**Resting ECG recorder on a wheeled cart**

**Who needs it**
- Ward nurses who record a resting twelve-lead ECG at the bedside and leave a printed page in the file.
- One person brings everything to the bed: recorder, leads, electrodes and paper.

**Volume**
- 5,000 a year.

**Moving and parking**
- At most 480 mm wide and 750 mm long when rolling straight.
- At most 25 kg complete.
- Crosses a 30 mm lift-door gap, holds its line in corridors and can be braked.
- Stays upright on a 10 degree slope in any direction, loaded and with the paper compartment open.

**Working at it**
- Keyboard 950 to 1,150 mm above the floor, for standing use.
- Screen area at least 120 x 85 mm.
- Open storage for 4 kg of electrodes and gel, with its height adjustable over at least 400 mm.
- Room for a spare paper pack.
- Withstands a 130 N lean anywhere on the top handle, and a 50 N tug on the patient leads.

**Recording**
- Ten leads, for tab electrodes.
- Z-fold thermal paper, 100 sheets, about 10 mm thick: letter (216 x 279 mm) and A4 (210 x 297 mm).
- Paper speeds of 25 and 50 mm/s, in steps of 0.06 mm or finer.
- Paper changed without tools, with a pull of at most 50 N.
- Records can be copied to a USB stick.

**Power and safety**
- 100 to 240 V through an IEC 60320 C14 inlet.
- 30 minutes of use away from the mains.
- Battery changed with the recorder still on the cart.
- IEC 60601-1 and IEC 60601-2-25, including defibrillation of a connected patient.
- Wiped daily with disinfectant. A drink spilled on the controls must not reach live parts.

The designer's answer:

**What decides the cart**

The keyboard has to be about a metre up, so the heaviest unit sits on top of a narrow base. Stability and the handle load therefore come first. The load cases are 130 N on the outer edge of the handle, 4 kg at the front of the storage tray, and a 50 N tug on the leads.

I compare two bases at the 480 mm limit, with castors 50 mm wide. A five-legged star can put its stems on a 226 mm radius. Its tipping line is then 226 x cos 36° = 183 mm from the middle, less 45 mm of trail when a castor turns inward. Four wheels in a rectangle could stand 215 mm out. I use 187 mm, and fixed front wheels lose nothing to trail. They also hold the cart's line, while the two rear castors steer and carry the brakes. The rectangle wins.

The wheels are 125 mm. Over a 30 mm gap such a wheel sinks 62.5 - √(62.5² - 15²) = 1.8 mm; a 75 mm wheel sinks 3.1 mm.

The base is one A380 die casting, open below, with 4 mm walls, ribs along the legs and 3 degrees of draft on its flanks. A welded steel base would need a jig and many cuts for each cart, and 5,000 a year carries a die. The stem bores are cored, then drilled, and the rear ones tapped.

**One column, and a tray that moves on it**

Two posts would stiffen the shelf, but they would need two clamps for the tray. I use one aluminium extrusion, 112 x 70 mm and 671 mm long. Its section gives me the front channel, two grooves for slot nuts and four screw ports, so the only machining is sawing and tapping. M8 bolts hold it at both ends.

The tray is two ABS shells round the column. Two M6 screws clamp it to slot nuts through steel sleeves, so that the plastic doesn't carry the clamping force and creep. It slides 544 mm between base and shelf. A 40 N load at the front corners, 330 mm ahead of the clamp, is held by the tray's upper and lower openings, 82 mm apart: 40 x 330 / 82 = 161 N against the column.

The shelf also has ABS shells, with the handle moulded in, but a hidden steel plate carries it. With 130 N at the front edge, 364 mm ahead of the column, and about 70 N of recorder 80 mm ahead, the moment is 53 N m. If only the column's 112 mm width works, 4 mm plate sees 53,000 / (112 x 4² / 6) = 177 MPa, and 211 MPa across the bolt holes, where 94 mm is left, against 355 MPa yield. A 3 mm plate would see about 376 MPa there. The spare paper lies on this plate, in a slot 13 mm high.

**A printer under a keyboard**

Screen and keyboard take most of the top of the recorder, so a lifting printer lid would have to carry both. I put the paper in a front drawer instead. It slides out 250 mm, and the platen roller comes with it, which leaves the paper path open for loading. The thermal head, the motor and its gears stay on a steel chassis above; only the roller's own gear moves with the drawer.

Shutting the drawer must therefore line up roller, head and gears. The roller's bushes seat in forks cut in the chassis flanges, and slots directly above the forks guide the head. Two spring leaves draw the drawer home. I estimate 17 N of draw against 10 N of drag, and 39 N to open. The head drops only 0.6 mm when the drawer leaves, so the roller can lift it again.

Without an end stop the drawer could be pulled right out by mistake, and fall on a foot. A steel pin in the housing's floor therefore runs in a slot in the drawer's floor, and meets the slot's end at 250 mm. It reaches 2 mm into the slot, and the chassis lets the drawer rise only 0.4 mm. The pin is glued in from below, and the shelf, 0.5 mm under its head, keeps it there. The last 49 mm of an A4 pack must go in under the chassis, where a 10 mm pack has a gap of 22 mm.

The roller is 16 mm across on a 10 mm steel shaft. Under about 20 N from the head's leaf spring the shaft bends 5 x 20 x 216³ / (384 x 193,000 x 491) = 0.03 mm. A 6 mm shaft would bend 0.2 mm, more than the 0.1 mm that the head sinks into the rubber.

A stepper on the roller itself would move the paper π x 16 x 0.9 / 360 = 0.126 mm a half step, which is too coarse. An idler with 45 and 17 teeth between two 18-tooth pinions brings this to 0.126 x 18/45 x 17/18 = 0.047 mm. The teeth have pointed tips, because they meet afresh each time the drawer shuts.

**Screen, spills and mains**

The screen slopes 32 degrees. Eyes 500 mm in front of it and 500 mm above look 13 degrees off square; on a flat screen it would be 45. A bought membrane keyboard seals the deck, and silicone keys seal their holes in the bezel. Liquid can still pass the knob, so the cover below has a 4.5 mm dam round the encoder and another round the cable opening. The vents lie under the overhanging screen. The mains supply is a closed, earthed unit on the chassis.

The ten leads plug into a small patient module with one cable to the recorder. Ten wires from the recorder itself would all have to cross to the bed. The module rests in a cup behind the recorder, on a steel arm only 44 mm wide, which leaves the rear sockets free. Each lead has a 10 k resistor. An arrester and clamp diodes must follow on the module's board, and a barrier must isolate the patient from the mains; these circuits aren't in the model yet.

**Making and assembling it**

Recorder shells are PC-ABS V0 with 2.5 mm walls. The outer walls of housing and cover lean 2 degrees, and the two meet in a stepped seam. Tooling suits this volume, and openings are arranged to form along the pull where possible. Shelf plate, arm and chassis are laser cut and bent. Springs are blanked and formed from hard stainless strip, gears are moulded, and the shaft, idler stud and stop pin are turned. Castors, head, motor, display, supply, battery, keyboard and cables are bought.

Assembly runs upward: castors into the base, column, tray, shelf, then arm and cup. The chassis is built up on the bench and screwed into the housing. Console and cover close the case, battery and drawer go in, the stop pin follows from below, and two screws from below fix the recorder to the shelf. The module and its leads come last.

**Check against the brief**

The changes that I ask for under lead tug, USB and battery running time, and the protective circuits, aren't drawn yet in the model that follows, and the cart can't be released without them.

- Width and length: met, 425 x 665 mm with castors and pedals trailing. Turned sideways, a pedal reaches 322 mm from the middle.
- Mass: about 21 kg by estimate; to be weighed.
- Slope: I estimate 13 degrees sideways, and 11 loaded with the tray up and the drawer out. To be tested with the rear castors turned inward, and facing uphill with them turned forward, as the margin is small.
- Lift gap, straight running and brakes: to be tested.
- Keyboard height: met, 1,053 mm.
- Screen: met, 142 x 98 mm window.
- Tray: adjustment met, 544 mm. The 4 kg load is to be tested on the mouldings.
- Spare paper: met, a 10 mm pack in the 13 mm slot. An A4 pack meets the column's bolt heads and stands about 12 mm out of the slot.
- Handle load: the plate holds by calculation; the shells are to be tested. The cart stays up: at the rear edge, 89 mm behind castors turned forward, the load gives 130 x 0.089 = 12 N m, against about 21 x 9.81 x 0.16 = 33 N m.
- Lead tug: missed. A level pull of 50 N sideways, 1.05 m up, gives about 52 N m, but 21 kg on wheels 187 mm out resist only 39 N m, so the braked cart can tip. The cup, and a tie for the data cable, must sit at most 0.5 m up, where the pull gives 50 x 0.5 = 25 N m, against 21 x 9.81 x 0.142 = 29 N m with the rear castors turned inward. The longer arm must be worked out, and the leads hung clear of the floor, but also from at most 0.5 m up. The present arm sees about 60 MPa; cup, plugs and the screw bosses in the shelf are to be tested.
- Ten leads and tab clips: met.
- USB: the rear door has an opening for the socket, which must still be drawn on the main board; copying records is to be tested.
- Paper: both sizes fit the 299 x 218 mm well. Step met, 0.047 mm. Both speeds are to be tested.
- Paper change: no tools needed. The drawer's pull is 39 N by estimate and depends on friction; to be tested, as are loading under the chassis and a hard pull against the stop pin.
- Mains inlet and voltage: met, a C14 inlet and a supply rated 100 to 240 V.
- Battery running time: printing without a pause takes about 35 W, or 17.5 Wh in 30 minutes, from a nominal 12 x 2.9 = 35 Wh. Emptied that fast, a lead-acid battery gives only about 60% of it, 21 Wh, and less with age, so the half hour isn't shown. A larger battery, and room for it, must be worked out and then tested.
- Battery change: not yet sure. It passes the module's arm with only 2 mm to spare, before tolerances and its play in the guides; the new arm must leave more room.
- Spills, disinfectant, both standards and defibrillation: to be tested.

There are three more weak spots, all still open. The head can draw 48 W from a 60 W supply that also feeds everything else, so the controller must print solid black lines in two halves, and its software has yet to be written. Behind a letter pack the paper stop stays 31 mm inside when the drawer is open, with 8 mm free above it, so moving it for A4 is awkward and must be tried; if a hand can't do it, the stop needs a tab to pull it by. The wide shelf top may warp, and must be measured on the first mouldings, and the mould corrected to suit.

design.py (build123d, millimetres) builds the pieces and their assembly, and ends with product, the parts list, where each made piece names the folder of its shop programs. Its other words: bodies: what moves as one, the first standing still; joins: how the copies of a body hold; joints: a tree, each at 0 in the pose drawn; holds_by: the pair that keeps a setting, or hand, or load; stops: copies that meet at the end of a range; couples: gears, screws, belts and cables; followers: pushed along until they touch; rolls: how it runs on the floor; cables: drawn only; order: each copy with the way it comes from, and how far; show: about six seconds of the product at work; comes_out: pulls right out; along: threaded on before the wire is fixed; bends: pressed aside as the other moves; carries: the load of its use; yearly: how many are made in a year; spec: the ratings, loads, sizes and flows of such a product. Part 1 of 3:

FILE: design.py
"""Resting 12-lead electrocardiograph with thermal printer, on a single-column cart."""
from functools import cache
from math import acos, atan2, cos, degrees, dist, pi, radians, sin, tan

from build123d import *


UP = (Align.CENTER, Align.CENTER, Align.MIN)
DOWN = (Align.CENTER, Align.CENTER, Align.MAX)
FLIP = Rot(0, 180, 0)  # shells are drawn outside up from their seam; the lower ones are turned over
REARWARD, FORWARD = Rot(-90, 0, 0), Rot(90, 0, 0)  # where a piece's z points


def pair(*spots):
    """Each spot on the left and on the right."""
    return [(side * x, *rest) for x, *rest in spots for side in (-1, 1)]


def polar(centre, r, angle):
    return centre[0] + r * cos(radians(angle)), centre[1] + r * sin(radians(angle))


# Mouldings
CART_WALL, WALL, LEAN, GAP = 3, 2.5, 2, 0.4  # LEAN: draft of outer walls; GAP: play between mouldings
BOSS, PILOT, CLEAR, WELL, WELL_FLOOR = 8, 3.4, 4.5, 9, 2.5  # for 4.2 screws
SMALL_BOSS, SMALL_PILOT, SMALL_CLEAR, SMALL_WELL = 6, 2.4, 3.2, 6.5  # for 2.9 screws
TONGUE_H, TONGUE_PLAY = 2, 0.2  # at each seam the lower shell reaches up inside the upper one
SLIP = 1.5  # of two holes far apart, the second is a slot so much longer, for the scatter of shrinkage

# Castors and base
WHEEL_D, WHEEL_W, RIM_D, HUB_D, AXLE_D = 125, 32, 102, 86, 8
CASTOR_H, CASTOR_D, TRAIL, STEM_D, STEM_L = 163, 50, 45, 12, 25
AXLE_Z, PEDAL_PIN, PEDAL_SWING = WHEEL_D / 2 - CASTOR_H, (82, -30), 6
TRACK, FRONT_Y, REAR_Y, SWIVELLED = 187, -255, 212, 78
FRONT_STEMS, REAR_STEMS = pair((TRACK, FRONT_Y)), pair((TRACK, REAR_Y))
BASE_WALL, BASE_H, BASE_CROWN, CROWN_Y, BASE_EDGE, BASE_DRAFT = 4, 83, 1600, 70, 9, 3
LEG_DROP, LEG_ANGLE, LEG_L, LEG_TIP, CROTCH_Y, PLINTH_H, PLINTH_T = 20, 36, 160, 25, -16, 85, 5
STEM_CORE, STEM_CORED, STEM_DRILL, STEM_TAPPED, STEM_DRILLED = 9.4, (33.5, 41), 10.2, 28, 32
STEM_BOSS, STEM_FLATS, STEM_KEY_H = (22, 18.5), 8, 6  # the front stems have a key, which holds their wheels straight
STEM_KEY_PLAY = 0.9  # the key's slot is cast, and has room for its scatter against the reamed bore

# Column
COLUMN_W, COLUMN_D, COLUMN_Y, COLUMN_WALL, CHANNEL_W, CHANNEL_D, GROOVE_X = 112, 70, 59, 2.5, 68, 36, 46
COLUMN_MID, CHANNEL_Y, SLOT_X, SLOT_LIP = COLUMN_Y + COLUMN_D / 2, COLUMN_Y + CHANNEL_D, 17, 3
PORTS, PORT_D, PORT_TAPPED = pair((48, COLUMN_Y + 11), (48, COLUMN_Y + COLUMN_D - 8)), 6.8, 24
BOLT_D, BOLT_CLEAR, BOLT_WASHER, COLUMN_PLAY = 8, 9, 2, 0.7

# Tray
TRAY_Z, TRAY_W, TRAY_FRONT, TRAY_REAR, TRAY_BOW = 594, 356, -210, 168, 640
TRAY_RIM, TRAY_DEPTH, TRAY_FLOOR, LIP_H, LIP_W, BASIN_W = 42, 43, 6, 24, 27, 302
COLLAR_W, COLLAR_Y, ACCESS_Z, ACCESS_D = 130, 44, 22, 12.5
CLAMP_TILT, CLAMP_REACH = 3.5, CHANNEL_Y - CART_WALL / 2 - COLLAR_Y  # the clamp holes slope, so that their drill passes 6 over the front lip
CLAMP_Z = ACCESS_Z - CLAMP_REACH * tan(radians(CLAMP_TILT))
CLAMP_LINE = Pos(0, COLLAR_Y, ACCESS_Z) * REARWARD * Rot(-CLAMP_TILT, 0, 0)
TRAY_SCREWS, TRAY_MEET, SLEEVE_D = pair((125, -165), (125, 105)), -10, 12  # steel sleeves carry the clamp screws' force through the wall
CLAMP_HOLES = [(ACCESS_D, 12), (SLEEVE_D + 0.3, CLAMP_REACH + 7)]  # drill and depth: for the key in the collar, for the sleeve in the wall behind
TRAY_PLAY = 0.7  # on each side of its tongue, for the shrinkage of two wide shells

# Top shelf
SHELF_Z, SHELF_W, SHELF_FRONT, SHELF_REAR, RAIL_H, RAIL_W = 913, 364, -305, 256, 18, 34
DECK_W, DECK_FRONT, DECK_REAR, DECK_H, CHEEK_W, CHEEK_FRONT, CHEEK_H, BELLY_H = 324, -222, 188, 44, 47, -234, 48, 36
FILE_W, FILE_TOP, FILE_FLOOR, FILE_RIBS = 222, 28, 10, 11  # the slot for spare paper
BRIDGE_W, PLATE_T, PLATE_W = 90, 4, 308
PLATE_Z = FILE_FLOOR - PLATE_T / 2
PLATE_LINE = [(140, PLATE_Z), (CHEEK_FRONT + 7, PLATE_Z), (CHEEK_FRONT + 7, -8)]
PLATE_SCREWS = pair((126, -150), (146, 109))
BAR_SCREWS = pair((100, SHELF_FRONT + RAIL_W / 2), (100, SHELF_REAR - RAIL_W / 2))
COLUMN_Z = CASTOR_H + PLINTH_H
COLUMN_L = SHELF_Z + FILE_FLOOR - PLATE_T - COLUMN_Z
TRAY_RANGE = [COLUMN_Z + TRAY_DEPTH - TRAY_Z, SHELF_Z - BELLY_H - TRAY_RIM - TRAY_Z]

# Recorder case; z = 0 at its seam
CASE_W, CASE_FRONT, CASE_REAR, CASE_H = 310, -200, 172, 35
NOSE_W, NOSE_Y, NOSE_R, FOOT_H, CONSOLE_H = 296, -208, 43, 5, 47
UNIT_Z = SHELF_Z + DECK_H + FOOT_H + NOSE_R
CASE_SCREWS, CASE_MEET = pair((135, -122), (135, 110)), 20
CONSOLE_SCREWS, MOUNT_SCREWS, FEET = pair((132, -140), (132, -55)), pair((134, -10)), pair((95, -140), (95, 105))
DOOR_W, DOOR_ANGLES, DOOR_SCREWS = 248, (-32, 52), pair((114, 8))
VENTS, VENT_Y, VENT_ROWS = [(0, 60), *pair((70, 48), (123, 28))], 66, 8
DUCT, DUCT_W, DUCT_L, DAM_H, DAM_T = (4, -55), 56, 24, 4.5, 1.6  # the cables' way down lies clear of the mains supply, inside a dam

# Console; on the slope, y runs up from its foot
SLOPE_Y, SLOPE_ANGLE, SLOPE_L, SLOPE_T, SLOPE_BLEND = -27, 32, 152, 20, 30
SLOPE = Pos(0, SLOPE_Y, CONSOLE_H) * Rot(SLOPE_ANGLE, 0, 0)
SCREEN_W, SCREEN_H, SCREEN_Y, LCD_T, LAMP_D = 142, 98, 66, 8, 3
KEY_X, KEY_D, BIG_KEY_D = 105, 11, 17
KEY_DEPTH, KEY_ROOF, KEY_SQUEEZE, BOARD_T, BOARD_R = 8.5, 5.4, 0.7, 1.6, 3  # the roof clears the switch by 0.3
KEYS, BIG_KEYS, LAMPS = [(KEY_X, 28 + 16 * i) for i in range(5)], pair((KEY_X, 113)), [(-KEY_X, 82), (-KEY_X, 71)]
KEY_BOARD, STANDBY_BOARD = (KEY_X, 72, 38, 110), (-KEY_X, 92, 38, 70)  # middle and size
KEY_SCREWS = [(KEY_X + x, y) for x, y in pair((14, 36), (14, 100))]
STANDBY_SCREWS = [(-KEY_X + x, y) for x, y in pair((14, 100))]
BACK_SCREWS, CONSOLE_DRILLED = pair((135, 32), (135, 134)), 9
OVERLAY_W, OVERLAY_T, OVERLAY_Y, OVERLAY_UP = 252, 0.3, -137, 137
OVERLAY_KNEE = (SLOPE_Y - OVERLAY_T / 2 * tan(radians(SLOPE_ANGLE / 2)), CONSOLE_H + OVERLAY_T / 2)
OVERLAY_LINE = [(OVERLAY_Y, OVERLAY_KNEE[1]), OVERLAY_KNEE, polar(OVERLAY_KNEE, OVERLAY_UP, SLOPE_ANGLE)]
KEYBOARD_W, KEYBOARD_D, KEYBOARD_Y, KNOB_D, KNOB_SKIRT, KNOB_Y = 228, 88, -87, 36, 6.5, -158
TAIL_W, TAIL_Y, TAIL_L = 16, -49, 18  # the keyboard's flat tail, 15 tracks at 1 mm, leaves under its blank margin

# Printer, for letter or A4 paper
PAPER_W, PAPER_L, A4_W, A4_L, PAPER_PLAY = 216, 279, 210, 297, 2
DRAWER_FACE, DRAWER_W, DRAWER_STOP, DRAWER_Z, DRAWER_TOP, DRAWER_TRAVEL = 258, 224, -168, -39.7, -3, 250
PIN_Y, PIN_D, PIN_L, PIN_HEAD, PIN_SLOT = -155, 5, 5.3, (14, 4.5), 6  # a pin in the housing's floor ends the drawer's travel
WELL_FRONT, WELL_SIDE, WELL_Z = DRAWER_STOP - 0.5, -109, DRAWER_Z + WALL  # the corner that the pack lies in
DRAWER_REAR = WELL_FRONT + A4_L + PAPER_PLAY + WALL
GRIP_W, GRIP_Z, DRAWER_BACK, SLOT_RIBS = 124, -20.5, -19, 7
STOP_L, STOP_H, STOP_PEGS, STOP_FACE, PEG_D = 190, 14, pair((80, 0)), 3.2, 4
LETTER_STOP, A4_STOP = Pos(0, WELL_FRONT + PAPER_L + PAPER_PLAY + STOP_FACE), Pos(WELL_SIDE + A4_W + PAPER_PLAY + STOP_FACE, -20) * Rot(0, 0, -90)
PLATEN, PLATEN_D, SHAFT_D, JOURNAL_D, FLAT, SHOULDER_X = (-185, -9), 16, 10, 5, 4.5, 108
MODULE, PINION_TEETH, IDLER_TEETH, WHEEL_TEETH, GEAR_PLAY = 0.8, 18, 17, 45, 0.1  # 0.047 mm of paper a half step
GEAR_X, GEAR_W, IDLER_FACE, IDLER_STEP, WHEEL_FACE, IDLER_ANGLE, MOTOR_ANGLE = 117, 7, 8, 13.5, 3.5, 20, 24
IDLER_X, MOTOR_SHAFT_L = GEAR_X + 1, 24  # the idler's hub stands clear of the platen's gear, and its wheel of the drawer's lug and detent
IDLER_L, IDLER_CORE, IDLER_BORE = IDLER_STEP + WHEEL_FACE, IDLER_STEP - 2, 5.2
CLIP_X, PINION_X, SHAFT_ENDS = GEAR_X + GEAR_W, IDLER_X + IDLER_STEP - 3, (-GEAR_X, GEAR_X + GEAR_W + 2)
BUSH_D, BUSH_L, RUBBER_L = 7, 7, PAPER_W - 3
CLIP_D, CLIP_W = 3.2, 0.65  # groove for a DIN 6799 clip
IDLER = polar(PLATEN, MODULE * (PINION_TEETH + IDLER_TEETH) / 2 + GEAR_PLAY, IDLER_ANGLE)
MOTOR = polar(IDLER, MODULE * (PINION_TEETH + WHEEL_TEETH) / 2 + GEAR_PLAY, MOTOR_ANGLE)
IDLER_TURN = IDLER_ANGLE + 180 + 180 / IDLER_TEETH  # a gap faces the platen's tooth
MOTOR_TURN = MOTOR_ANGLE + 180 + 180 / PINION_TEETH - (IDLER_TURN - MOTOR_ANGLE) * WHEEL_TEETH / PINION_TEETH
STUD_D, STUD_L, STUD_COLLAR, STUD_GROOVE, STUD_TAIL_D, STUD_HEAD = 8, 22, 2.3, 19.7, 3.95, (5.6, 0.8)
MOTOR_X, MOTOR_SCREWS = 114, [(MOTOR[0] - 13, MOTOR[1] + 13), (MOTOR[0] + 13, MOTOR[1] - 13)]  # NEMA 14
HEAD_T, HEAD_Z, SPRING_T, SPRING_R = 6, PLATEN[1] + PLATEN_D / 2 - 0.1, 0.4, 3  # the head sinks 0.1 into the rubber
EAR_W, EAR_H, EAR_Z, HEAD_DROP = 8, 13, 1, 0.6  # the head slides on two ears, too tall to cock, and drops when the drawer is pulled

# Chassis and what it carries
CHASSIS_T, CHASSIS_W, CHASSIS_Z, PANEL_Y, PANEL_TOP = 1.5, 252, -15, 155, 25
DECK_Z, CHASSIS_MID = CHASSIS_Z + CHASSIS_T, CHASSIS_Z + CHASSIS_T / 2
FLANGE_Y, GUIDE_W, GUIDE_Y, GUIDE_R = (-160, -127), 219, -167.75, 5  # the paper runs up round the guide, which stiffens the front edge too
CHASSIS_LINE = [(FLANGE_Y[0], CHASSIS_MID), (PANEL_Y - CHASSIS_T / 2, CHASSIS_MID), (PANEL_Y - CHASSIS_T / 2, PANEL_TOP)]
FLANGE_LINE = [(GUIDE_W / 2 - 1, CHASSIS_MID), (MOTOR_X + CHASSIS_T / 2, CHASSIS_MID), (MOTOR_X + CHASSIS_T / 2, PANEL_TOP)]
GUIDE_LINE = [(FLANGE_Y[0] + 4, CHASSIS_MID), (GUIDE_Y, CHASSIS_MID), (GUIDE_Y, 2)]
CHASSIS_SCREWS = pair((120, -90), (120, 85))
SPRING_Z, LEAF_Z = DECK_Z + SPRING_T / 2, HEAD_Z + HEAD_T + SPRING_T / 2 - 0.15
LEAF_W, LEAF_LINE = 140, [(-136, SPRING_Z), (-152, SPRING_Z), (-175, LEAF_Z + 3), (PLATEN[0], LEAF_Z), (PLATEN[0] - 6, LEAF_Z + 1.8)]
INLET, SOCKET, USB, SUPPLY, BATTERY, EARTH = (-88, 6), (-50, 1), (29, 1), (-70, -76), (75, 63), (-112, 30)  # the battery slides out beside the holder's arm
SIDE_END, EYE_D, SENSOR_LUG = 112, 5, 11  # one sensor looks down at the end of the drawer's side, the other through the guide at the paper's margin on the platen
SENSORS = [Pos(-110.7, SIDE_END, DECK_Z) * Rot(0, 0, 180), Pos(-100, GUIDE_Y + CHASSIS_T / 2, -3.5) * REARWARD * Rot(0, 0, -90)]
LEAF_STUDS, SUPPLY_LUGS, LUG_T = [(0, -143), *pair((48, -143))], [(-35.5, -44), (35.5, 44)], 1.5
SUPPLY_STUDS = [(SUPPLY[0] + x, SUPPLY[1] + y) for x, y in SUPPLY_LUGS]
DECK_STUD_D = 3  # their heads lie flush, so that nothing stands in the paper's way
DECK_STUDS = [Pos(x, y, DECK_Z) for x, y in LEAF_STUDS + SUPPLY_STUDS] + [sensor * Pos(0, SENSOR_LUG) for sensor in SENSORS]
BATTERY_SIZE, CLINCH_D, STUD_HOLE, STANDOFF_H = (60, 178, 35), 4.2, 4, 8  # CLINCH_D: the shank of M3 press-in nuts and standoffs
TAB_W, TAB_T, TAB_R, TAB_Z = 25, 0.3, 6, DECK_Z + BATTERY_SIZE[2]
TAB_LINE = [(122, TAB_Z + TAB_T / 2), (157, TAB_Z + TAB_T / 2), (166, 8), (166, -9)]
MAIN_BOARD, MAIN_SCREWS = (-15, 77.5, 102, 179), [(-60, -7), (30, -7), (-60, 82), (30, 82), (-26, 143), (16, 143)]
SOCKET_FACE = CASE_REAR - 2  # both sockets reach into the door's skin, beside the holder's arm
SOCKET_PEGS = [(SOCKET[0] + x, y) for x, y in pair((5.08, SOCKET_FACE - 7.9))]  # RJ12 socket
HEADERS = {"supply": (-44, -5), "battery": (-20, -5), "motor": (8, -5), "head": (31, 44), "display": (31, 67), "keyboard": (20, 104),
           "keys": (-60, 70), "standby": (-60, 94), "knob": (-60, 108), "paper": (-4, 132), "drawer": (8, 132)}
KEY_HEADER, STANDBY_HEADER = (KEY_X + 14, 68), (-KEY_X, 62)

# The drawer's two detents: each leaf presses up and back on a lug beside the drawer
DETENT_X, DETENT_W, DETENT_T, DETENT_R, DETENT_Z, DETENT_FLANK = 122, 11, 0.8, 3.2, -32, 55
LUG, LUG_R, LUG_L = (-158, -22), 1.5, 12
DETENT_TOUCH = polar(LUG, LUG_R + DETENT_T / 2 - 0.1, 270 - DETENT_FLANK)
DETENT_CREST = polar(DETENT_TOUCH, 3.5, 180 - DETENT_FLANK)
DETENT_LINE = [(-97, DETENT_Z + DETENT_T / 2), (-115, DETENT_Z + DETENT_T / 2), polar(DETENT_TOUCH, 6, -DETENT_FLANK), DETENT_CREST, polar(DETENT_CREST, 22, 210)]
DETENT_SCREWS = pair((DETENT_X, -101), (DETENT_X, -109))

# Patient module and its holder
POD_W, POD_L, POD_T, POD_WALL, POD_AT, POD_TILT, LEAD_D, LEAD_PITCH = 78, 114, 18, 2.5, (236, 1047), 18, 2.6, 6
POD = Pos(0, *POD_AT) * Rot(POD_TILT, 0, 0)
POD_SCREWS, POD_BOARD, POD_BOARD_Z, DATA_PLUG_Y = pair((25, 46), (25, 80)), (0, 52, 66, 74), 2, 85
DATA_PLUG_Z = POD_BOARD_Z + BOARD_T + 1.5  # the data cable leaves a side-entry plug straight toward the boot
LEADS, BOOT_NECK = [(i - 4.5) * LEAD_PITCH for i in range(10)], 7
STRIP_W, STRIP_T, STRIP_L, STRIP_FLANGE, SCREEN_TAILS, LEAD_PAD_Y = 62, 8, 14.8, (2.9, 4.5), (-30.4, 30.4), 18  # the leads' sockets
NOSE_D, NOSE_L, BEAD_Z = 4, 9, 3  # of a lead's plug
CUP_H, CUP_SCREWS, CUP_BOSS, CUP_WINDOW = 74, pair((36.5, -12), (36.5, 12)), 12.5, 60.5
ARM_W, ARM_PLATE, ARM_T, ARM_Y, ARM_SCREWS = 44, 86, 4, 206, pair((12, 222), (12, 239))
ARM = Pos(0, ARM_Y, SHELF_Z + RAIL_H + ARM_T / 2)
ARM_TOP = ARM.inverse() * POD * Pos(0, 0, -CUP_BOSS - ARM_T)  # the underside of the plate that carries the cup
ARM_END = tuple((ARM_TOP * Pos(0, 19, ARM_T / 2)).position)[1:]
ARM_LINE = [(40, 0), (0, 0), (0, ARM_END[1] - ARM_END[0] * tan(radians(POD_TILT))), ARM_END]
CLIPS = [(-14, 238, 498), (4, 237, 492), (-21, 252, 488), (-3, 251, 486), (-10, 266, 496), (10, 265, 506),
         (0, 205, 298), (-22, 200, 310), (-42, 200, 330), (-62, 205, 330)]  # where the six chest and four limb leads end


# ---- Features that the pieces share

def pegs(spots, d, z0, z1, mode=Mode.ADD, draft=0.6):
    """Round bosses or core pins, d across at z0 and growing up to z1."""
    with Locations(*[(x, y, z0) for x, y in spots]):
        Cone(d / 2, d / 2 + (z1 - z0) * tan(radians(draft)), z1 - z0, align=UP, mode=mode)


def holes(spots, d, z0, z1):
    with Locations(*[(x, y, z0) for x, y in spots]):
        Cylinder(d / 2, z1 - z0, align=UP, mode=Mode.SUBTRACT)


def hole_and_slot(spots, d):
    """The hole locates; the slot lies in line with it, along x."""
    with BuildSketch() as sketch:
        with Locations(spots[0]):
            Circle(d / 2)
        with Locations(spots[1]):
            SlotOverall(d + SLIP, d)
    return sketch.sketch


def pilots(spots, d, z0, z1):
    """Cored holes for tapping screws, d across at z0 and narrowing up to z1."""
    pegs(spots, d, z0, z1, Mode.SUBTRACT, -0.55)


def wells(spots, d, clear, tip, top):
    """The sunk seat of a screw's head and the hole under it, in a tower that ends at tip."""
    pegs(spots, d, tip + WELL_FLOOR, top + 1, Mode.SUBTRACT)
    holes(spots, clear, tip, tip + WELL_FLOOR)


def groove(d, width, z):
    """For an E-clip on a journal."""
    holes([(0, 0)], JOURNAL_D + 1, z, z + width)
    with Locations((0, 0, z)):
        Cylinder(d / 2, width, align=UP)


def block(width, y0, y1, z0, z1, x=0, r=0, draft=1):
    """A block that narrows from z0 toward z1."""
    with BuildPart() as part:
        with BuildSketch():
            RectangleRounded(width, y1 - y0, r) if r else Rectangle(width, y1 - y0)
        extrude(amount=abs(z1 - z0), taper=draft)
    return Pos(x, (y0 + y1) / 2, z0) * Rot(0, 180 * (z1 < z0), 0) * part.part


def ribs(lines, root, tip, thick=2, draft=0.6):
    """Ribs from point to point, thick at the level root."""
    return [Pos(*a) * Rot(0, 0, degrees(atan2(b[1] - a[1], b[0] - a[0])) - 90) * block(thick, 0, dist(a, b), root, tip, draft=draft) for a, b in lines]


def strip(line, thick, radius, width):
    """Sheet bent along a centre line of (y, z) points, with that inner radius."""
    with BuildPart() as part:
        with BuildLine(Plane.YZ) as path:
            FilletPolyline(*line, radius=radius + thick / 2)
        with BuildSketch(Plane((0, *line[0]), (1, 0, 0), Vector(0, *line[1]) - Vector(0, *line[0]))):
            Rectangle(width, thick)
        sweep(path=path.line)
    return part.part


def off_seam(body, height):
    return extrude(body.faces().filter_by(Plane.XY).group_by(Axis.Z)[0], height, dir=(0, 0, 1), mode=Mode.PRIVATE)


def tongue(upper, lower, wall, play=TONGUE_PLAY):
    """The inner half of the lower shell's wall, drawn on past the seam; upper and lower give the two bodies."""
    return off_seam(upper((wall + play) / 2), -TONGUE_H) - off_seam(lower(wall), -TONGUE_H - 1)


def rebate(upper, wall, play=TONGUE_PLAY):
    """The tongue's room in the upper shell."""
    return off_seam(upper((wall - play) / 2), TONGUE_H + 0.3)


def bowed(profile, y):
    """A side profile swung to both sides about an upright axis at y."""
    axis = Axis((0, y, 0), (0, 0, 1))
    with BuildPart() as part:
        revolve(profile.rotate(axis, -25), axis, 50)
    return part.part

@cache
def pebble(width, front, rear, height, ends, edge, crown, inset=0, bow=0):
    """Half a rounded body on its seam: ends rolled over, flanks crowned. With bow, its front is hollow by that radius."""
    x, top, lean = width / 2 - inset, height - inset, (height - inset) * tan(radians(LEAN))
    with BuildSketch(Plane.YZ) as side:
        Polygon((front + inset, 0), (rear - inset, 0), (rear - inset - lean, top), (front + inset + lean, top), align=None)
        fillet(side.vertices().group_by(Axis.Y)[-1], ends - inset)
    with BuildPart() as part:
        if bow:
            add(bowed(side.sketch, front - bow))
        else:
            extrude(side.sketch, width, both=True)
        with BuildSketch(Plane.XZ):
            with BuildLine():
                TangentArc((x, 0), (x - crown, height + 1), tangent=(-tan(radians(LEAN)), 1))
                mirror(about=Plane.YZ)
                Line((-x, 0), (x, 0))
                Line((crown - x, height + 1), (x - crown, height + 1))
            make_face()
        extrude(amount=400, both=True, mode=Mode.INTERSECT)
        flanks = part.faces().sort_by(Axis.X)
        fillet([e for f in (flanks[0], flanks[-1]) for e in f.edges() if e.center().Z > 0.01], edge - inset)
    return part.part

# ---- Cart

@cache
def base_body(inset=0):
    """The front legs sweep round the hub in one horseshoe; the short rear legs lie lower."""
    with BuildSketch() as horseshoe:
        with BuildLine():
            toe = [(TRACK + side * LEG_TIP, FRONT_Y - LEG_TIP) for side in (-1, 1)]
            RadiusArc((78, CROTCH_Y), toe[0], 900)
            Line(*toe)
            RadiusArc(toe[1], (152, 128), -1150)
            TangentArc((0, 151), (152, 128), tangent=(1, 0))
            Polyline((0, 151), (0, CROTCH_Y), (78, CROTCH_Y))
        make_face()
        fillet(horseshoe.vertices().group_by(Axis.Y)[0], LEG_TIP - 2)
        fillet([v for v in horseshoe.vertices() if v.X > 1 and v.Y > CROTCH_Y - 1], 36)
        mirror(about=Plane.YZ)
    with BuildSketch() as leg:
        Polygon((-42, -LEG_L), (42, -LEG_L), (LEG_TIP - 3, LEG_TIP), (3 - LEG_TIP, LEG_TIP), align=None)
        fillet(leg.vertices(), LEG_TIP - 2)
    legs = [(Pos(x, y) * Rot(0, 0, LEG_ANGLE * -x / TRACK) * leg.sketch, BASE_H - LEG_DROP) for x, y in REAR_STEMS]
    with BuildPart() as body:
        for plan, height in [(horseshoe.sketch, BASE_H), *legs]:
            add(domed(plan, height, inset))
        add(block(COLUMN_W + 10 - 2 * inset, COLUMN_Y - 5 + inset, COLUMN_Y + COLUMN_D + 5 - inset, 70, PLINTH_H - inset * PLINTH_T / BASE_WALL, r=9 - inset, draft=5))
    return body.part


def domed(plan, height, inset):
    with BuildPart() as part:
        extrude(plan, height + 2, dir=(0, 0, 1))
        draft(part.faces().sort_by(Axis.Z)[1:-1], Plane.XY.offset(-inset / tan(radians(BASE_DRAFT))), BASE_DRAFT)
        with Locations((0, CROWN_Y, height - BASE_CROWN)):
            Sphere(BASE_CROWN - inset, rotation=(0, 90, 0), mode=Mode.INTERSECT)
        fillet(part.faces().filter_by(GeomType.SPHERE).edges(), BASE_EDGE - inset)
    return part.part


def make_base(as_cast=False):
    spines = [((x, y), (x * 0.7, 45)) for x, y in FRONT_STEMS] + [((x, y), (x * 0.52, COLUMN_MID)) for x, y in REAR_STEMS]
    with BuildPart() as room:
        add(base_body(BASE_WALL))
        add(ribs([*spines, ((-180, 45), (180, 45)), ((-170, COLUMN_MID), (170, COLUMN_MID)), ((0, -20), (0, 155))], PLINTH_H, 26, 4.5, 1.2), mode=Mode.SUBTRACT)
        for spots, d in zip((FRONT_STEMS, REAR_STEMS), STEM_BOSS):
            pegs(spots, d, 0, 50, Mode.SUBTRACT, 1)
    with BuildPart() as base:
        add(base_body())
        add(room.part, mode=Mode.SUBTRACT)
        for spots, depth in zip((FRONT_STEMS, REAR_STEMS), STEM_CORED):
            pegs(spots, STEM_CORE, 0, depth, Mode.SUBTRACT, -1.2)
        add([block(STEM_FLATS + STEM_KEY_PLAY, y - 13, y + 13, 0, STEM_KEY_H + 0.5, x) for x, y in FRONT_STEMS], mode=Mode.SUBTRACT)  # slots for the stems' keys
        if not as_cast:
            holes(FRONT_STEMS + REAR_STEMS, STEM_D, 0, STEM_TAPPED)
            holes(REAR_STEMS, STEM_DRILL, 0, STEM_DRILLED)
            pegs(FRONT_STEMS, STEM_D - 0.2, STEM_TAPPED, STEM_TAPPED + 2, Mode.SUBTRACT, -59)  # the drill's cone
            holes(PORTS, BOLT_CLEAR, PLINTH_H - PLINTH_T, PLINTH_H)
    return base.part


def column_outline(play=0):
    with BuildSketch() as outline:
        with Locations((0, COLUMN_MID)):
            Rectangle(COLUMN_W + 2 * play, COLUMN_D + 2 * play)
        with Locations((0, COLUMN_Y)):
            Rectangle(CHANNEL_W - 2 * play, 2 * (CHANNEL_D - play), mode=Mode.SUBTRACT)
        fillet(outline.vertices(), 4)
    return outline.sketch


def column_section():
    with BuildSketch() as hollow:
        add(column_outline(-COLUMN_WALL))
        with Locations(pair((COLUMN_W / 2, COLUMN_Y), (COLUMN_W / 2, COLUMN_Y + COLUMN_D + 3))):
            RectangleRounded(29, 36, 5, mode=Mode.SUBTRACT)
        with Locations(pair((SLOT_X, CHANNEL_Y))):
            RectangleRounded(16, 24, 2, mode=Mode.SUBTRACT)
    with BuildSketch() as section:
        add(column_outline())
        add(hollow.sketch, mode=Mode.SUBTRACT)
        with Locations(pair((GROOVE_X, COLUMN_Y))):
            RectangleRounded(4, 7, 1, mode=Mode.SUBTRACT)
        with Locations(pair((SLOT_X, CHANNEL_Y + SLOT_LIP))):  # grooves for slot 6 nuts
            RectangleRounded(11, 6.4, 0.5, align=(Align.CENTER, Align.MIN), mode=Mode.SUBTRACT)
            Rectangle(6.2, 8, mode=Mode.SUBTRACT)
        with Locations(PORTS):
            Circle(PORT_D / 2, mode=Mode.SUBTRACT)
    return section.sketch


def make_column():
    with BuildPart() as column:
        extrude(column_section(), COLUMN_L, dir=(0, 0, 1))
        holes(PORTS, BOLT_D, 0, PORT_TAPPED)
        holes(PORTS, BOLT_D, COLUMN_L - PORT_TAPPED, COLUMN_L)
    return column.part


def tray_body(inset=0, height=TRAY_DEPTH):
    return pebble(TRAY_W, TRAY_FRONT, TRAY_REAR, height, 36, 14, 9, inset, TRAY_BOW)


@cache
def tray_top_body(inset=0):
    """The basin lies between two high side rims, behind a low front lip, and round the collar."""
    front, lip, rear = TRAY_FRONT - 1 + inset, TRAY_FRONT + LIP_W - inset, TRAY_REAR - 20 + inset
    floor, top = TRAY_FLOOR - inset, LIP_H - inset
    with BuildSketch(Plane.YZ) as side:
        Polygon((front - 9, 0), (front, 0), (front + 1, top), (lip - 1, top), (lip, floor), (rear, floor), (rear + 2, 60), (front - 9, 60), align=None)
        fillet([v for v in side.vertices() if abs(v.Y - top) < 0.01], 12.5 - inset)
        fillet([v for v in side.vertices() if abs(v.Y - floor) < 0.01], 4 + inset)
    with BuildSketch(Plane.XZ) as across:
        Trapezoid(BASIN_W + 2 * inset, 60, 92, align=(Align.CENTER, Align.MIN))
        fillet(across.vertices().group_by(Axis.Y)[0], 3 + inset)
    with BuildPart() as basin:
        loft([side.sketch.rotate(Axis((0, TRAY_FRONT - TRAY_BOW, 0), (0, 0, 1)), angle) for angle in range(-18, 19, 6)])
        extrude(Pos(0, 0, floor - 0.5) * across.sketch, 300, both=True, mode=Mode.INTERSECT)
        add(block(COLLAR_W - 2 * inset, COLLAR_Y + inset, 200, 0, 61, r=12 - inset, draft=LEAN), mode=Mode.SUBTRACT)
    with BuildPart() as body:
        add(tray_body(inset, TRAY_RIM))
        add(basin.part, mode=Mode.SUBTRACT)
    return body.part


def make_tray_top(as_moulded=False):
    roof, clamp = TRAY_RIM - CART_WALL, CHANNEL_Y - CART_WALL
    with BuildPart() as room:
        add([tray_top_body(CART_WALL), rebate(tray_body, CART_WALL, TRAY_PLAY)])
        add(block(CHANNEL_W - 10, clamp - 0.1, CHANNEL_Y, roof, 0, draft=0.55), mode=Mode.SUBTRACT)  # the wall that is clamped to the column
        with Locations(pair((SLOT_X, CHANNEL_Y - 1, roof))):  # its two flat seats
            Box(16, 2, roof - CLAMP_Z + 10, align=DOWN, mode=Mode.SUBTRACT)
        add(ribs([((x, COLLAR_Y + 1), (x, clamp + 1)) for x in (-27.6, 0, 27.6)], roof, 0, 2.4), mode=Mode.SUBTRACT)
    with BuildPart() as tray:
        add(tray_top_body())
        add(room.part, mode=Mode.SUBTRACT)
        extrude(Pos(0, 0, roof) * column_outline(COLUMN_PLAY), CART_WALL, dir=(0, 0, 1), mode=Mode.SUBTRACT)
        pegs(TRAY_SCREWS, BOSS, TRAY_MEET, TRAY_FLOOR - 1)
        pilots(TRAY_SCREWS, PILOT, TRAY_MEET, TRAY_FLOOR - CART_WALL)
        if not as_moulded:
            with Locations(CLAMP_LINE):
                for d, depth in CLAMP_HOLES:
                    holes(pair((SLOT_X, 0)), d, 0, depth)
    return tray.part


def make_tray_bottom():
    floor = TRAY_DEPTH - CART_WALL
    with BuildPart() as room:
        add(tray_body(CART_WALL))
        add(ribs([((x, -225), (x, 175)) for x in (-75, 75)] + [((-176, y), (176, y)) for y in (-100, 20)], floor, floor - 14), mode=Mode.SUBTRACT)
        pegs(TRAY_SCREWS, WELL + 4.4, -TRAY_MEET, floor, Mode.SUBTRACT)
    with BuildPart() as tray:
        add(tray_body())
        add(room.part, mode=Mode.SUBTRACT)
        add(tongue(tray_body, tray_body, CART_WALL, TRAY_PLAY))
        extrude(Pos(0, 0, floor - 5) * column_outline(COLUMN_PLAY), 9, dir=(0, 0, 1), mode=Mode.SUBTRACT)
        wells(TRAY_SCREWS, WELL, CLEAR, -TRAY_MEET, TRAY_DEPTH)
    return tray.part


@cache
def rail(inset=0):
    """Half the handle that runs round the shelf, with one hand opening in front and two behind."""
    inner, top = SHELF_W / 2 - RAIL_W, RAIL_H - inset
    with BuildPart() as part:
        add(block(SHELF_W - 2 * inset, SHELF_FRONT + inset, SHELF_REAR - inset, 0, top, r=30 - inset, draft=LEAN))
        grow = inset + top * tan(radians(LEAN))
        add(block(2 * (inner + grow), SHELF_FRONT + RAIL_W - grow, DECK_FRONT + 30, top, 0, r=10 + grow, draft=LEAN), mode=Mode.SUBTRACT)
        for x in (-1, 1):
            add(block(inner - BRIDGE_W / 2 + 2 * grow, DECK_REAR - 34, SHELF_REAR - RAIL_W + grow, top, 0, x * (inner + BRIDGE_W / 2) / 2, 10 + grow, LEAN), mode=Mode.SUBTRACT)
        fillet(part.edges().group_by(Axis.Z)[-1], 14 - inset)
    return part.part


@cache
def shelf_top_body(inset=0):
    with BuildPart() as body:
        add(rail(inset))
        add(pebble(DECK_W - CHEEK_W, DECK_FRONT, DECK_REAR - 3, DECK_H, 30, 6, 2, inset))
        with Locations(pair(((DECK_W - CHEEK_W) / 2, 0))):
            add(pebble(CHEEK_W, CHEEK_FRONT, DECK_REAR, CHEEK_H, 38, 15, 4, inset))
    return body.part


def file_slot():
    return block(FILE_W + 2, CHEEK_FRONT, DECK_FRONT + 8, 0, FILE_TOP)


def make_shelf_top():
    roof, pitch = DECK_H - CART_WALL, FILE_W / (FILE_RIBS + 1)
    with BuildPart() as room:
        add([shelf_top_body(CART_WALL), rebate(rail, CART_WALL)])
        add(ribs([((x, DECK_FRONT + 2.5), (x, DECK_REAR - 20)) for x in (pitch * (i - FILE_RIBS // 2) for i in range(FILE_RIBS))], roof, FILE_TOP - 5), mode=Mode.SUBTRACT)
        add(ribs([((x, DECK_FRONT + 1), (x, 130)) for x in (-FILE_W / 2 - 2.5, FILE_W / 2 + 2.5)], roof, FILE_FLOOR, 2.2), mode=Mode.SUBTRACT)
        add(ribs([((x, DECK_REAR - 5), (x, SHELF_REAR)) for x, y in ARM_SCREWS[:2]], RAIL_H - CART_WALL, 2, 2.2), mode=Mode.SUBTRACT)
        pegs(PLATE_SCREWS, BOSS, FILE_FLOOR, CHEEK_H, Mode.SUBTRACT)
        pegs(BAR_SCREWS, BOSS, 0, RAIL_H, Mode.SUBTRACT)
        pegs(ARM_SCREWS, BOSS, RAIL_H - 12, RAIL_H, Mode.SUBTRACT)
        pegs(MOUNT_SCREWS, 11, CHEEK_H - 4, CHEEK_H, Mode.SUBTRACT)
    with BuildPart() as shelf:
        add(shelf_top_body())
        add(room.part, mode=Mode.SUBTRACT)
        add(file_slot(), mode=Mode.SUBTRACT)
        pilots(PLATE_SCREWS, PILOT, FILE_FLOOR, CHEEK_H - 7)
        pilots(BAR_SCREWS, PILOT, 0, RAIL_H - CART_WALL)
        pilots(ARM_SCREWS, PILOT + 0.2, RAIL_H - 12, RAIL_H)
        extrude(Pos(0, 0, CHEEK_H) * hole_and_slot(MOUNT_SCREWS, 5.5), -4, mode=Mode.SUBTRACT)
    return shelf.part


@cache
def shelf_bottom_body(inset=0):
    with BuildPart() as body:
        add(rail(inset))
        add(pebble(DECK_W, CHEEK_FRONT, DECK_REAR, BELLY_H, BELLY_H, 15, 3, inset))
    return body.part


def make_shelf_bottom():
    floor, tip = BELLY_H - CART_WALL, PLATE_T - FILE_FLOOR
    with BuildPart() as room:
        add(shelf_bottom_body(CART_WALL))
        add(ribs([((-160, y), (160, y)) for y in (-110, 25)], floor, floor - 12), mode=Mode.SUBTRACT)
        pegs(BAR_SCREWS + PLATE_SCREWS, WELL + 4.4, 0, BELLY_H, Mode.SUBTRACT)
    with BuildPart() as shelf:
        add(shelf_bottom_body())
        add(room.part, mode=Mode.SUBTRACT)
        add(tongue(rail, shelf_bottom_body, CART_WALL))
        pegs(PLATE_SCREWS, WELL + 4.2, tip, 0)
        wells(PLATE_SCREWS, WELL, CLEAR, tip, BELLY_H)
        wells(BAR_SCREWS, WELL, CLEAR, 0, RAIL_H)
        extrude(Pos(0, 0, floor) * column_outline(COLUMN_PLAY), CART_WALL, dir=(0, 0, 1), mode=Mode.SUBTRACT)
        holes(MOUNT_SCREWS, ACCESS_D, floor - 1, BELLY_H)
    return shelf.part


def make_shelf_plate():
    with BuildPart() as plate:
        add(strip(PLATE_LINE, PLATE_T, PLATE_T, PLATE_W))
        with BuildSketch():
            with Locations((0, -15)):
                RectangleRounded(PLATE_W, 310, 10)
            Rectangle(FILE_W - 2, -2 * CHEEK_FRONT)
        extrude(amount=20, both=True, mode=Mode.INTERSECT)
        for spots, d in ((PORTS, BOLT_CLEAR), (PLATE_SCREWS, CLEAR), (MOUNT_SCREWS, ACCESS_D)):
            holes(spots, d, 0, FILE_FLOOR)
    return plate.part


def make_holder_arm():  # its upright is narrow, and leaves the recorder's sockets free
    with BuildPart() as arm:
        add(strip(ARM_LINE, ARM_T, ARM_T, ARM_W))
        with BuildSketch(ARM_TOP), Locations((0, -4)):
            RectangleRounded(ARM_PLATE, 48, 4)
        extrude(amount=ARM_T)
        holes([(x, y - ARM_Y) for x, y in ARM_SCREWS], CLEAR, -ARM_T, ARM_T)
        with BuildSketch(ARM_TOP):
            with Locations((0, 15)):  # the leads hang through its fork
                RectangleRounded(CUP_WINDOW, 40, 3)
            with Locations([(x, -19) for x, y in ARM_SCREWS[:2]]):  # a driver reaches the foot's screws
                Circle(4.5)
            with Locations(CUP_SCREWS):
                Circle(CLEAR / 2)
        extrude(amount=ARM_T, mode=Mode.SUBTRACT)
    return arm.part


def cup_body(inset=0):
    flare = (CUP_H + WALL) * tan(radians(1)) + WALL + GAP - inset
    return block(POD_W + 2 * flare, -POD_T - flare, POD_T + flare, CUP_H, inset - WALL, r=9 + flare)


def cup_slit():
    return block(30, 0, POD_T + 8, CUP_H, -WALL)


def make_holder_cup():
    with BuildPart() as cup:
        add(cup_body())
        add(cup_body(WALL), mode=Mode.SUBTRACT)
        with BuildSketch():  # the leads' plugs pass through the floor, and their wires come out by the slit
            RectangleRounded(CUP_WINDOW, STRIP_T - 1, 2)
        extrude(amount=-WALL, mode=Mode.SUBTRACT)
        add(cup_slit(), mode=Mode.SUBTRACT)
        pegs(CUP_SCREWS, BOSS, -CUP_BOSS, -1)
        pilots(CUP_SCREWS, PILOT, -CUP_BOSS, -2)
    return cup.part


# ---- Recorder case

def cover_body(inset=0):
    return pebble(CASE_W, CASE_FRONT, CASE_REAR, CASE_H, CASE_H, 7, 6, inset)


@cache
def housing_body(inset=0):
    with BuildPart() as body:
        add(cover_body(inset))
        add(pebble(NOSE_W, NOSE_Y, CASE_REAR - 6, NOSE_R, NOSE_R, 9, 1.8, inset))
    return body.part


def sector(y, r0, r1, angles, width):
    """Part of a tube along x about (y, 0); angles count from the rear, upward."""
    with BuildPart() as part:
        with BuildSketch(Plane.YZ):
            with BuildLine():
                for r in (r0, r1):
                    CenterArc((y, 0), r, angles[0], angles[1] - angles[0])
                for angle in angles:
                    Line(polar((y, 0), r0, angle), polar((y, 0), r1, angle))
            make_face()
        extrude(amount=width / 2, both=True)
    return part.part


def door_opening(angle):
    return sector(CASE_REAR - CASE_H, CASE_H - 8, CASE_H + 4, (0, abs(angle) + 0.6), DOOR_W + 4) & block(DOOR_W + 2, 100, 200, 0, CASE_H)


def drawer_opening():
    return block(DRAWER_FACE + 1, NOSE_Y - 5, DRAWER_STOP + 1, 0, NOSE_R + 1, draft=0.6)


def make_housing():
    """Drawn upside down, like the other lower shells."""
    floor, rail_x = NOSE_R - WALL, DRAWER_W / 2 + 1.2
    with BuildPart() as room:
        add(housing_body(WALL))
        add(ribs([((x, DRAWER_STOP + 3), (x, DRAWER_REAR - 12)) for x in (-rail_x, rail_x)], floor, 26), mode=Mode.SUBTRACT)
        add(ribs([((x, DRAWER_STOP + 3), (x, DRAWER_REAR - 8)) for x in (-90, 90)], floor, -DRAWER_Z), mode=Mode.SUBTRACT)
        pegs(CHASSIS_SCREWS, BOSS, -CHASSIS_Z, NOSE_R, Mode.SUBTRACT, 0.5)
        pegs(DETENT_SCREWS, SMALL_BOSS, -DETENT_Z, NOSE_R, Mode.SUBTRACT)
        pegs(MOUNT_SCREWS, 11, NOSE_R - 11, NOSE_R, Mode.SUBTRACT)
    with BuildPart() as housing:
        add(housing_body())
        add(room.part, mode=Mode.SUBTRACT)
        add([drawer_opening(), door_opening(DOOR_ANGLES[0])], mode=Mode.SUBTRACT)
        add(tongue(cover_body, housing_body, WALL) - block(DOOR_W + 2, 100, 200, -TONGUE_H, 1))
        pegs(CASE_SCREWS, WELL + 4, -CASE_MEET, floor + 0.5)
        wells(CASE_SCREWS, WELL, CLEAR, -CASE_MEET, NOSE_R)
        pilots(CHASSIS_SCREWS, PILOT, -CHASSIS_Z, floor)
        pilots(DETENT_SCREWS, SMALL_PILOT, -DETENT_Z, floor)
        with Locations(*[(x, y, NOSE_R - 1) for x, y in MOUNT_SCREWS]):
            Cylinder(5.5, DECK_H + FOOT_H - CHEEK_H + 1, align=UP)
        holes(MOUNT_SCREWS, 6, NOSE_R - 8.5, NOSE_R + 2)  # for M5 inserts
        holes([(0, PIN_Y)], PIN_D + 0.2, floor - 1, NOSE_R + 1)
    return housing.part


def duct(more, z0, z1):
    return block(DUCT_W + 2 * more, DUCT[1] - DUCT_L / 2 - more, DUCT[1] + DUCT_L / 2 + more, z0, z1, DUCT[0], 6 + more)

def make_cover():
    roof, (w, l, h) = CASE_H - WALL, BATTERY_SIZE
    left, right, front = BATTERY[0] - w / 2 - 1.5, BATTERY[0] + w / 2 + 1.5, BATTERY[1] - l / 2 - 1.5
    with BuildPart() as room:
        add([cover_body(WALL), rebate(cover_body, WALL)])
        add(ribs([((left, front - 1), (left, 135)), ((right, front - 1), (right, 135)), ((left, front), (right, front))], roof, 10), mode=Mode.SUBTRACT)
        add(ribs([((left, y), (right, y)) for y in (0, 120)], roof, DECK_Z + h + 0.3), mode=Mode.SUBTRACT)
        pegs(CASE_SCREWS, BOSS, CASE_MEET, CASE_H, Mode.SUBTRACT)
    with BuildPart() as cover:
        add(cover_body())
        add(room.part, mode=Mode.SUBTRACT)
        add(door_opening(DOOR_ANGLES[1]), mode=Mode.SUBTRACT)
        pilots(CASE_SCREWS, PILOT, CASE_MEET, roof)
        add(duct(DAM_T, CASE_H, CASE_H + DAM_H))  # two dams keep what is spilled round the knob out of the case
        add(duct(0, CASE_H + DAM_H, roof), mode=Mode.SUBTRACT)
        pegs([(0, KNOB_Y)], 18 + 2 * DAM_T, CASE_H, CASE_H + DAM_H, draft=-1)
        pegs([(0, KNOB_Y)], 18, CASE_H, CASE_H + DAM_H, Mode.SUBTRACT, 1)
        with BuildSketch(Plane.XY.offset(roof)):
            for x, length in VENTS:
                with Locations((x, VENT_Y)), GridLocations(0, 9, 1, VENT_ROWS):
                    SlotOverall(length, 2.5)
            with Locations((0, KNOB_Y)):
                Circle(3.6)
            with Locations(CONSOLE_SCREWS):
                Circle(SMALL_CLEAR / 2)
        extrude(amount=WALL, mode=Mode.SUBTRACT)
    return cover.part


def door_windows():
    return [Pos(x, PANEL_Y, z) * REARWARD * block(w, -h / 2, h / 2, 0, 20, r=2) for (x, z), w, h in ((INLET, 40, 32), (SOCKET, 17, 17), (USB, 11, 17))]


def make_rear_door():
    centre = CASE_REAR - CASE_H
    with BuildPart() as door:
        add(sector(centre, CASE_H - WALL, CASE_H, DOOR_ANGLES, DOOR_W))
        with Locations(Pos(0, PANEL_Y) * REARWARD):
            spots = [(x, -z) for x, z in DOOR_SCREWS]
            pegs(spots, SMALL_WELL + 4, 0, 14.6)
            wells(spots, SMALL_WELL, 3.4, 0, 18)
            add(ribs([((BATTERY[0] + x, -6), (BATTERY[0] + x, 6)) for x in (-20, 20)], 15, BATTERY[1] + BATTERY_SIZE[1] / 2 + 0.2 - PANEL_Y))  # they hold the battery in
        add(door_windows(), mode=Mode.SUBTRACT)
    return door.part


@cache
def console_body(inset=0):
    """Nose, keyboard deck and sloped bezel flow into one another."""
    knee = (SLOPE_Y + inset * tan(radians(SLOPE_ANGLE / 2)), CONSOLE_H - inset)
    brow = polar(polar((SLOPE_Y, CONSOLE_H), SLOPE_L - inset, SLOPE_ANGLE), inset, SLOPE_ANGLE - 90)
    back = polar(brow, 30, SLOPE_ANGLE - 90 + LEAN)
    with BuildPart() as body:
        with BuildSketch(Plane.YZ) as side:
            corners = [(NOSE_Y + inset + 1.5, knee[1]), knee, brow]
            Polygon((NOSE_Y + inset, 0), (back[0], 0), back, *corners[::-1], align=None)
            for corner, r in zip(corners, (NOSE_R - inset, SLOPE_BLEND + inset, 13 - inset)):
                fillet(side.vertices().sort_by_distance((*corner, 0))[0], r)
        extrude(amount=NOSE_W, both=True)
        add(block(NOSE_W - 2 * inset, -250, 200, 0, 140, draft=0.7), mode=Mode.INTERSECT)
        flanks = body.faces().sort_by(Axis.X)
        fillet([e for f in (flanks[0], flanks[-1]) for e in f.edges() if e.center().Z > 0.01 and e.center().Y < back[0] - 0.1], 9 - inset)
    return body.part


def console_underside():
    """What lies under the console's rim: the cover, and the air behind the screen."""
    low = polar((SLOPE_Y, CONSOLE_H), SLOPE_T, SLOPE_ANGLE - 90)
    heel = polar(low, (CASE_H - low[1]) / sin(radians(SLOPE_ANGLE)), SLOPE_ANGLE)
    tip = polar(low, 200, SLOPE_ANGLE)
    with BuildPart() as part:
        with BuildSketch(Plane.YZ) as side:
            Polygon((CASE_FRONT - GAP, 0), (tip[0], 0), tip, heel, (CASE_FRONT + 0.8, CASE_H), align=None)
            fillet(side.vertices().sort_by_distance((CASE_FRONT, CASE_H, 0))[0], CASE_H - 1)
        extrude(amount=CASE_W, both=True)
    return part.part


def bezel_holes(play):
    with BuildSketch() as sketch:
        with Locations((0, SCREEN_Y)):
            RectangleRounded(SCREEN_W + 2 * play, SCREEN_H + 2 * play, 1.5)
        for spots, d in ((KEYS, KEY_D + 0.8), (BIG_KEYS, BIG_KEY_D + 0.8), (LAMPS, LAMP_D)):
            with Locations(spots):
                Circle(d / 2 + play)
    return sketch.sketch


def deck_openings():
    """For the knob and the keyboard's tail; they widen below, as the mould opens square to the bezel."""
    flare = 6 * tan(radians(SLOPE_ANGLE + 3))
    with BuildPart() as openings:
        with Locations((0, KNOB_Y, CONSOLE_H)):
            Cone(KNOB_D / 2 + 0.5 + flare, KNOB_D / 2 + 0.5, 6, align=DOWN)
        add(block(TAIL_W + 4 + 2 * flare, TAIL_Y - 1.5 - flare, TAIL_Y + 1.5 + flare, CONSOLE_H - 6, CONSOLE_H, draft=SLOPE_ANGLE + 3))
    return openings.part


def deck_post(x, y, width, length):
    """Stands on the cover; its front is raked for the same reason."""
    with BuildPart() as post:
        for z, rake in ((CASE_H, 0), (CONSOLE_H - 2, 6.6)):
            with BuildSketch(Plane.XY.offset(z)), Locations((x, y - rake / 2)):
                SlotOverall(length + rake, width + rake / 25, 90)
        loft()
    return post.part


def make_console(as_moulded=False):
    with BuildPart() as console:
        add(console_body())
        add([console_body(WALL), console_underside()], mode=Mode.SUBTRACT)
        add([deck_post(x, -88, 1.4, 84) for x in (-90, 90)] + [deck_post(x, y, SMALL_BOSS - 0.5, SMALL_BOSS) for x, y in CONSOLE_SCREWS])
        add(deck_openings(), mode=Mode.SUBTRACT)
        if not as_moulded:
            holes(CONSOLE_SCREWS, SMALL_PILOT, CASE_H, CASE_H + CONSOLE_DRILLED)
        with Locations(SLOPE):
            for spots, depth, skin in ((KEY_SCREWS + STANDBY_SCREWS, KEY_DEPTH, 1.5), (BACK_SCREWS, SLOPE_T - WALL, WALL)):
                pegs(spots, SMALL_BOSS, -depth, 0.5 - WALL)
                pilots(spots, SMALL_PILOT, -depth, -skin)
        extrude(SLOPE * bezel_holes(0), -WALL, mode=Mode.SUBTRACT)
    return console.part


def make_display_back():
    with BuildPart() as back:
        with BuildSketch(Plane.XY.offset(-SLOPE_T)), Locations((0, 16)):
            RectangleRounded(NOSE_W - 2 * WALL - 4, SLOPE_L - WALL - 16, 7, align=(Align.CENTER, Align.MIN))
        extrude(amount=WALL)
        add(ribs([((x, 24), (x, 116)) for x in (-60, 60)] + [((-125, 130), (125, 130))], WALL - SLOPE_T, -WALL - LCD_T, 1.6))  # they hold the LCD to the bezel
        holes(BACK_SCREWS, SMALL_CLEAR, -SLOPE_T, WALL - SLOPE_T)
    return back.part


def make_overlay():
    with BuildPart() as overlay:
        add(strip(OVERLAY_LINE, OVERLAY_T, SLOPE_BLEND - OVERLAY_T, OVERLAY_W))
        fillet([e for e in overlay.edges() if abs(e.length - OVERLAY_T) < 0.001 and not -40 < e.center().Y < 0], 8)
        extrude(SLOPE * bezel_holes(0), 1, mode=Mode.SUBTRACT)
        with BuildSketch(Plane.XY.offset(CONSOLE_H)), Locations((0, KEYBOARD_Y)):
            RectangleRounded(KEYBOARD_W + 1, KEYBOARD_D + 1, 3)
        extrude(amount=1, mode=Mode.SUBTRACT)
    return overlay.part


def make_key(d=KEY_D):
    """A silicone cap on a thin web and a ring, which seals: board and bezel squeeze it by a tenth."""
    r, ring, top = d / 2, KEY_DEPTH - WALL + KEY_SQUEEZE, KEY_DEPTH + 1.5
    with BuildPart() as key:
        with BuildSketch(Plane.XZ) as section:
            Polygon((0, KEY_ROOF), (r - 0.7, KEY_ROOF), (r + 0.7, 3), (r + 0.8, 0), (r + 2.3, 0), (r + 2.2, ring), (r + 1.4, ring), (r + 1.3, 3.4),
                    (r, KEY_ROOF + 0.4), (r - 0.1, top), (0, top), align=None)
            fillet(section.vertices().sort_by_distance((r, top, 0))[0], 1)
        revolve(axis=Axis.Z)
    return key.part


def make_large_key():
    return make_key(BIG_KEY_D)


def make_knob():
    """z = 0 at the end of the encoder's shaft."""
    with BuildPart() as knob:
        with Locations((0, 0, -KNOB_SKIRT)):
            Cone(KNOB_D / 2, KNOB_D / 2 - 0.2, KNOB_SKIRT + 2, align=UP)
            fillet(knob.edges().sort_by(Axis.Z)[-1], 1.5)
            Cone(KNOB_D / 2 - 1.8, KNOB_D / 2 - 2, KNOB_SKIRT, align=UP, mode=Mode.SUBTRACT)
        pegs([(0, 0)], 9.6, -KNOB_SKIRT, 0)
        holes([(0, 0)], 5.92, -KNOB_SKIRT, 0)  # the knurl of a split 6 mm encoder shaft bites into it
        pegs([(0, 0)], 7, -KNOB_SKIRT, 0.6 - KNOB_SKIRT, Mode.SUBTRACT, -45)
        with Locations((10, 0, 21.3)):
            Sphere(20, rotation=(90, 0, 0), mode=Mode.SUBTRACT)  # dimple for a fingertip
    return knob.part


# ---- Printer

@cache
def drawer_body(inset=0):
    centre, r = NOSE_Y + NOSE_R, NOSE_R - inset
    with BuildPart() as body:
        with BuildSketch(Plane.YZ) as side:
            with Locations((centre, 0)):
                Circle(r)
            with Locations((DRAWER_STOP - inset, 0)):
                Rectangle(100, 100, align=(Align.MIN, Align.CENTER), mode=Mode.SUBTRACT)
            Polygon((DRAWER_STOP - 5, DRAWER_Z + inset), (DRAWER_REAR - inset, DRAWER_Z + inset), (DRAWER_REAR - inset + 0.6, 0), (DRAWER_STOP - 5, 0), align=None)
            fillet(side.vertices().sort_by_distance((DRAWER_REAR, DRAWER_Z, 0))[0], 4.5 - inset)
        extrude(amount=DRAWER_W, both=True)
        add(block(DRAWER_W - 2 * inset, -250, 150, DRAWER_TOP, -50, draft=0.6), mode=Mode.INTERSECT)
        add(block(GRIP_W + 2 * inset, NOSE_Y + 9 - inset, WELL_FRONT - WALL + inset, -45, GRIP_Z + inset, r=3 + inset), mode=Mode.SUBTRACT)  # finger recess
    return body.part


def drawer_cuts():
    """The walls stay low behind the platen, to pass under the chassis; the platen's bushes snap into the cheeks."""
    top = CHASSIS_Z - GAP
    with BuildPart() as cuts:
        with BuildSketch(Plane.YZ):
            Polygon((PLATEN[0] + 10, 0), (PLATEN[0] + 12, DRAWER_BACK), (LUG[0] + 18, DRAWER_BACK), (LUG[0] + 28, top), (SIDE_END + 1, top), (SIDE_END + 2, DRAWER_BACK),
                    (DRAWER_REAR + 5, DRAWER_BACK), (DRAWER_REAR + 5, 0), align=None)
            with Locations(PLATEN):
                Circle(BUSH_D / 2)
                Polygon((-3.25, 0), (3.25, 0), (3.25, 2), (4.2, 9), (-4.2, 9), (-3.25, 2), align=None)
        extrude(amount=DRAWER_FACE / 2 + 2, both=True)
    return cuts.part
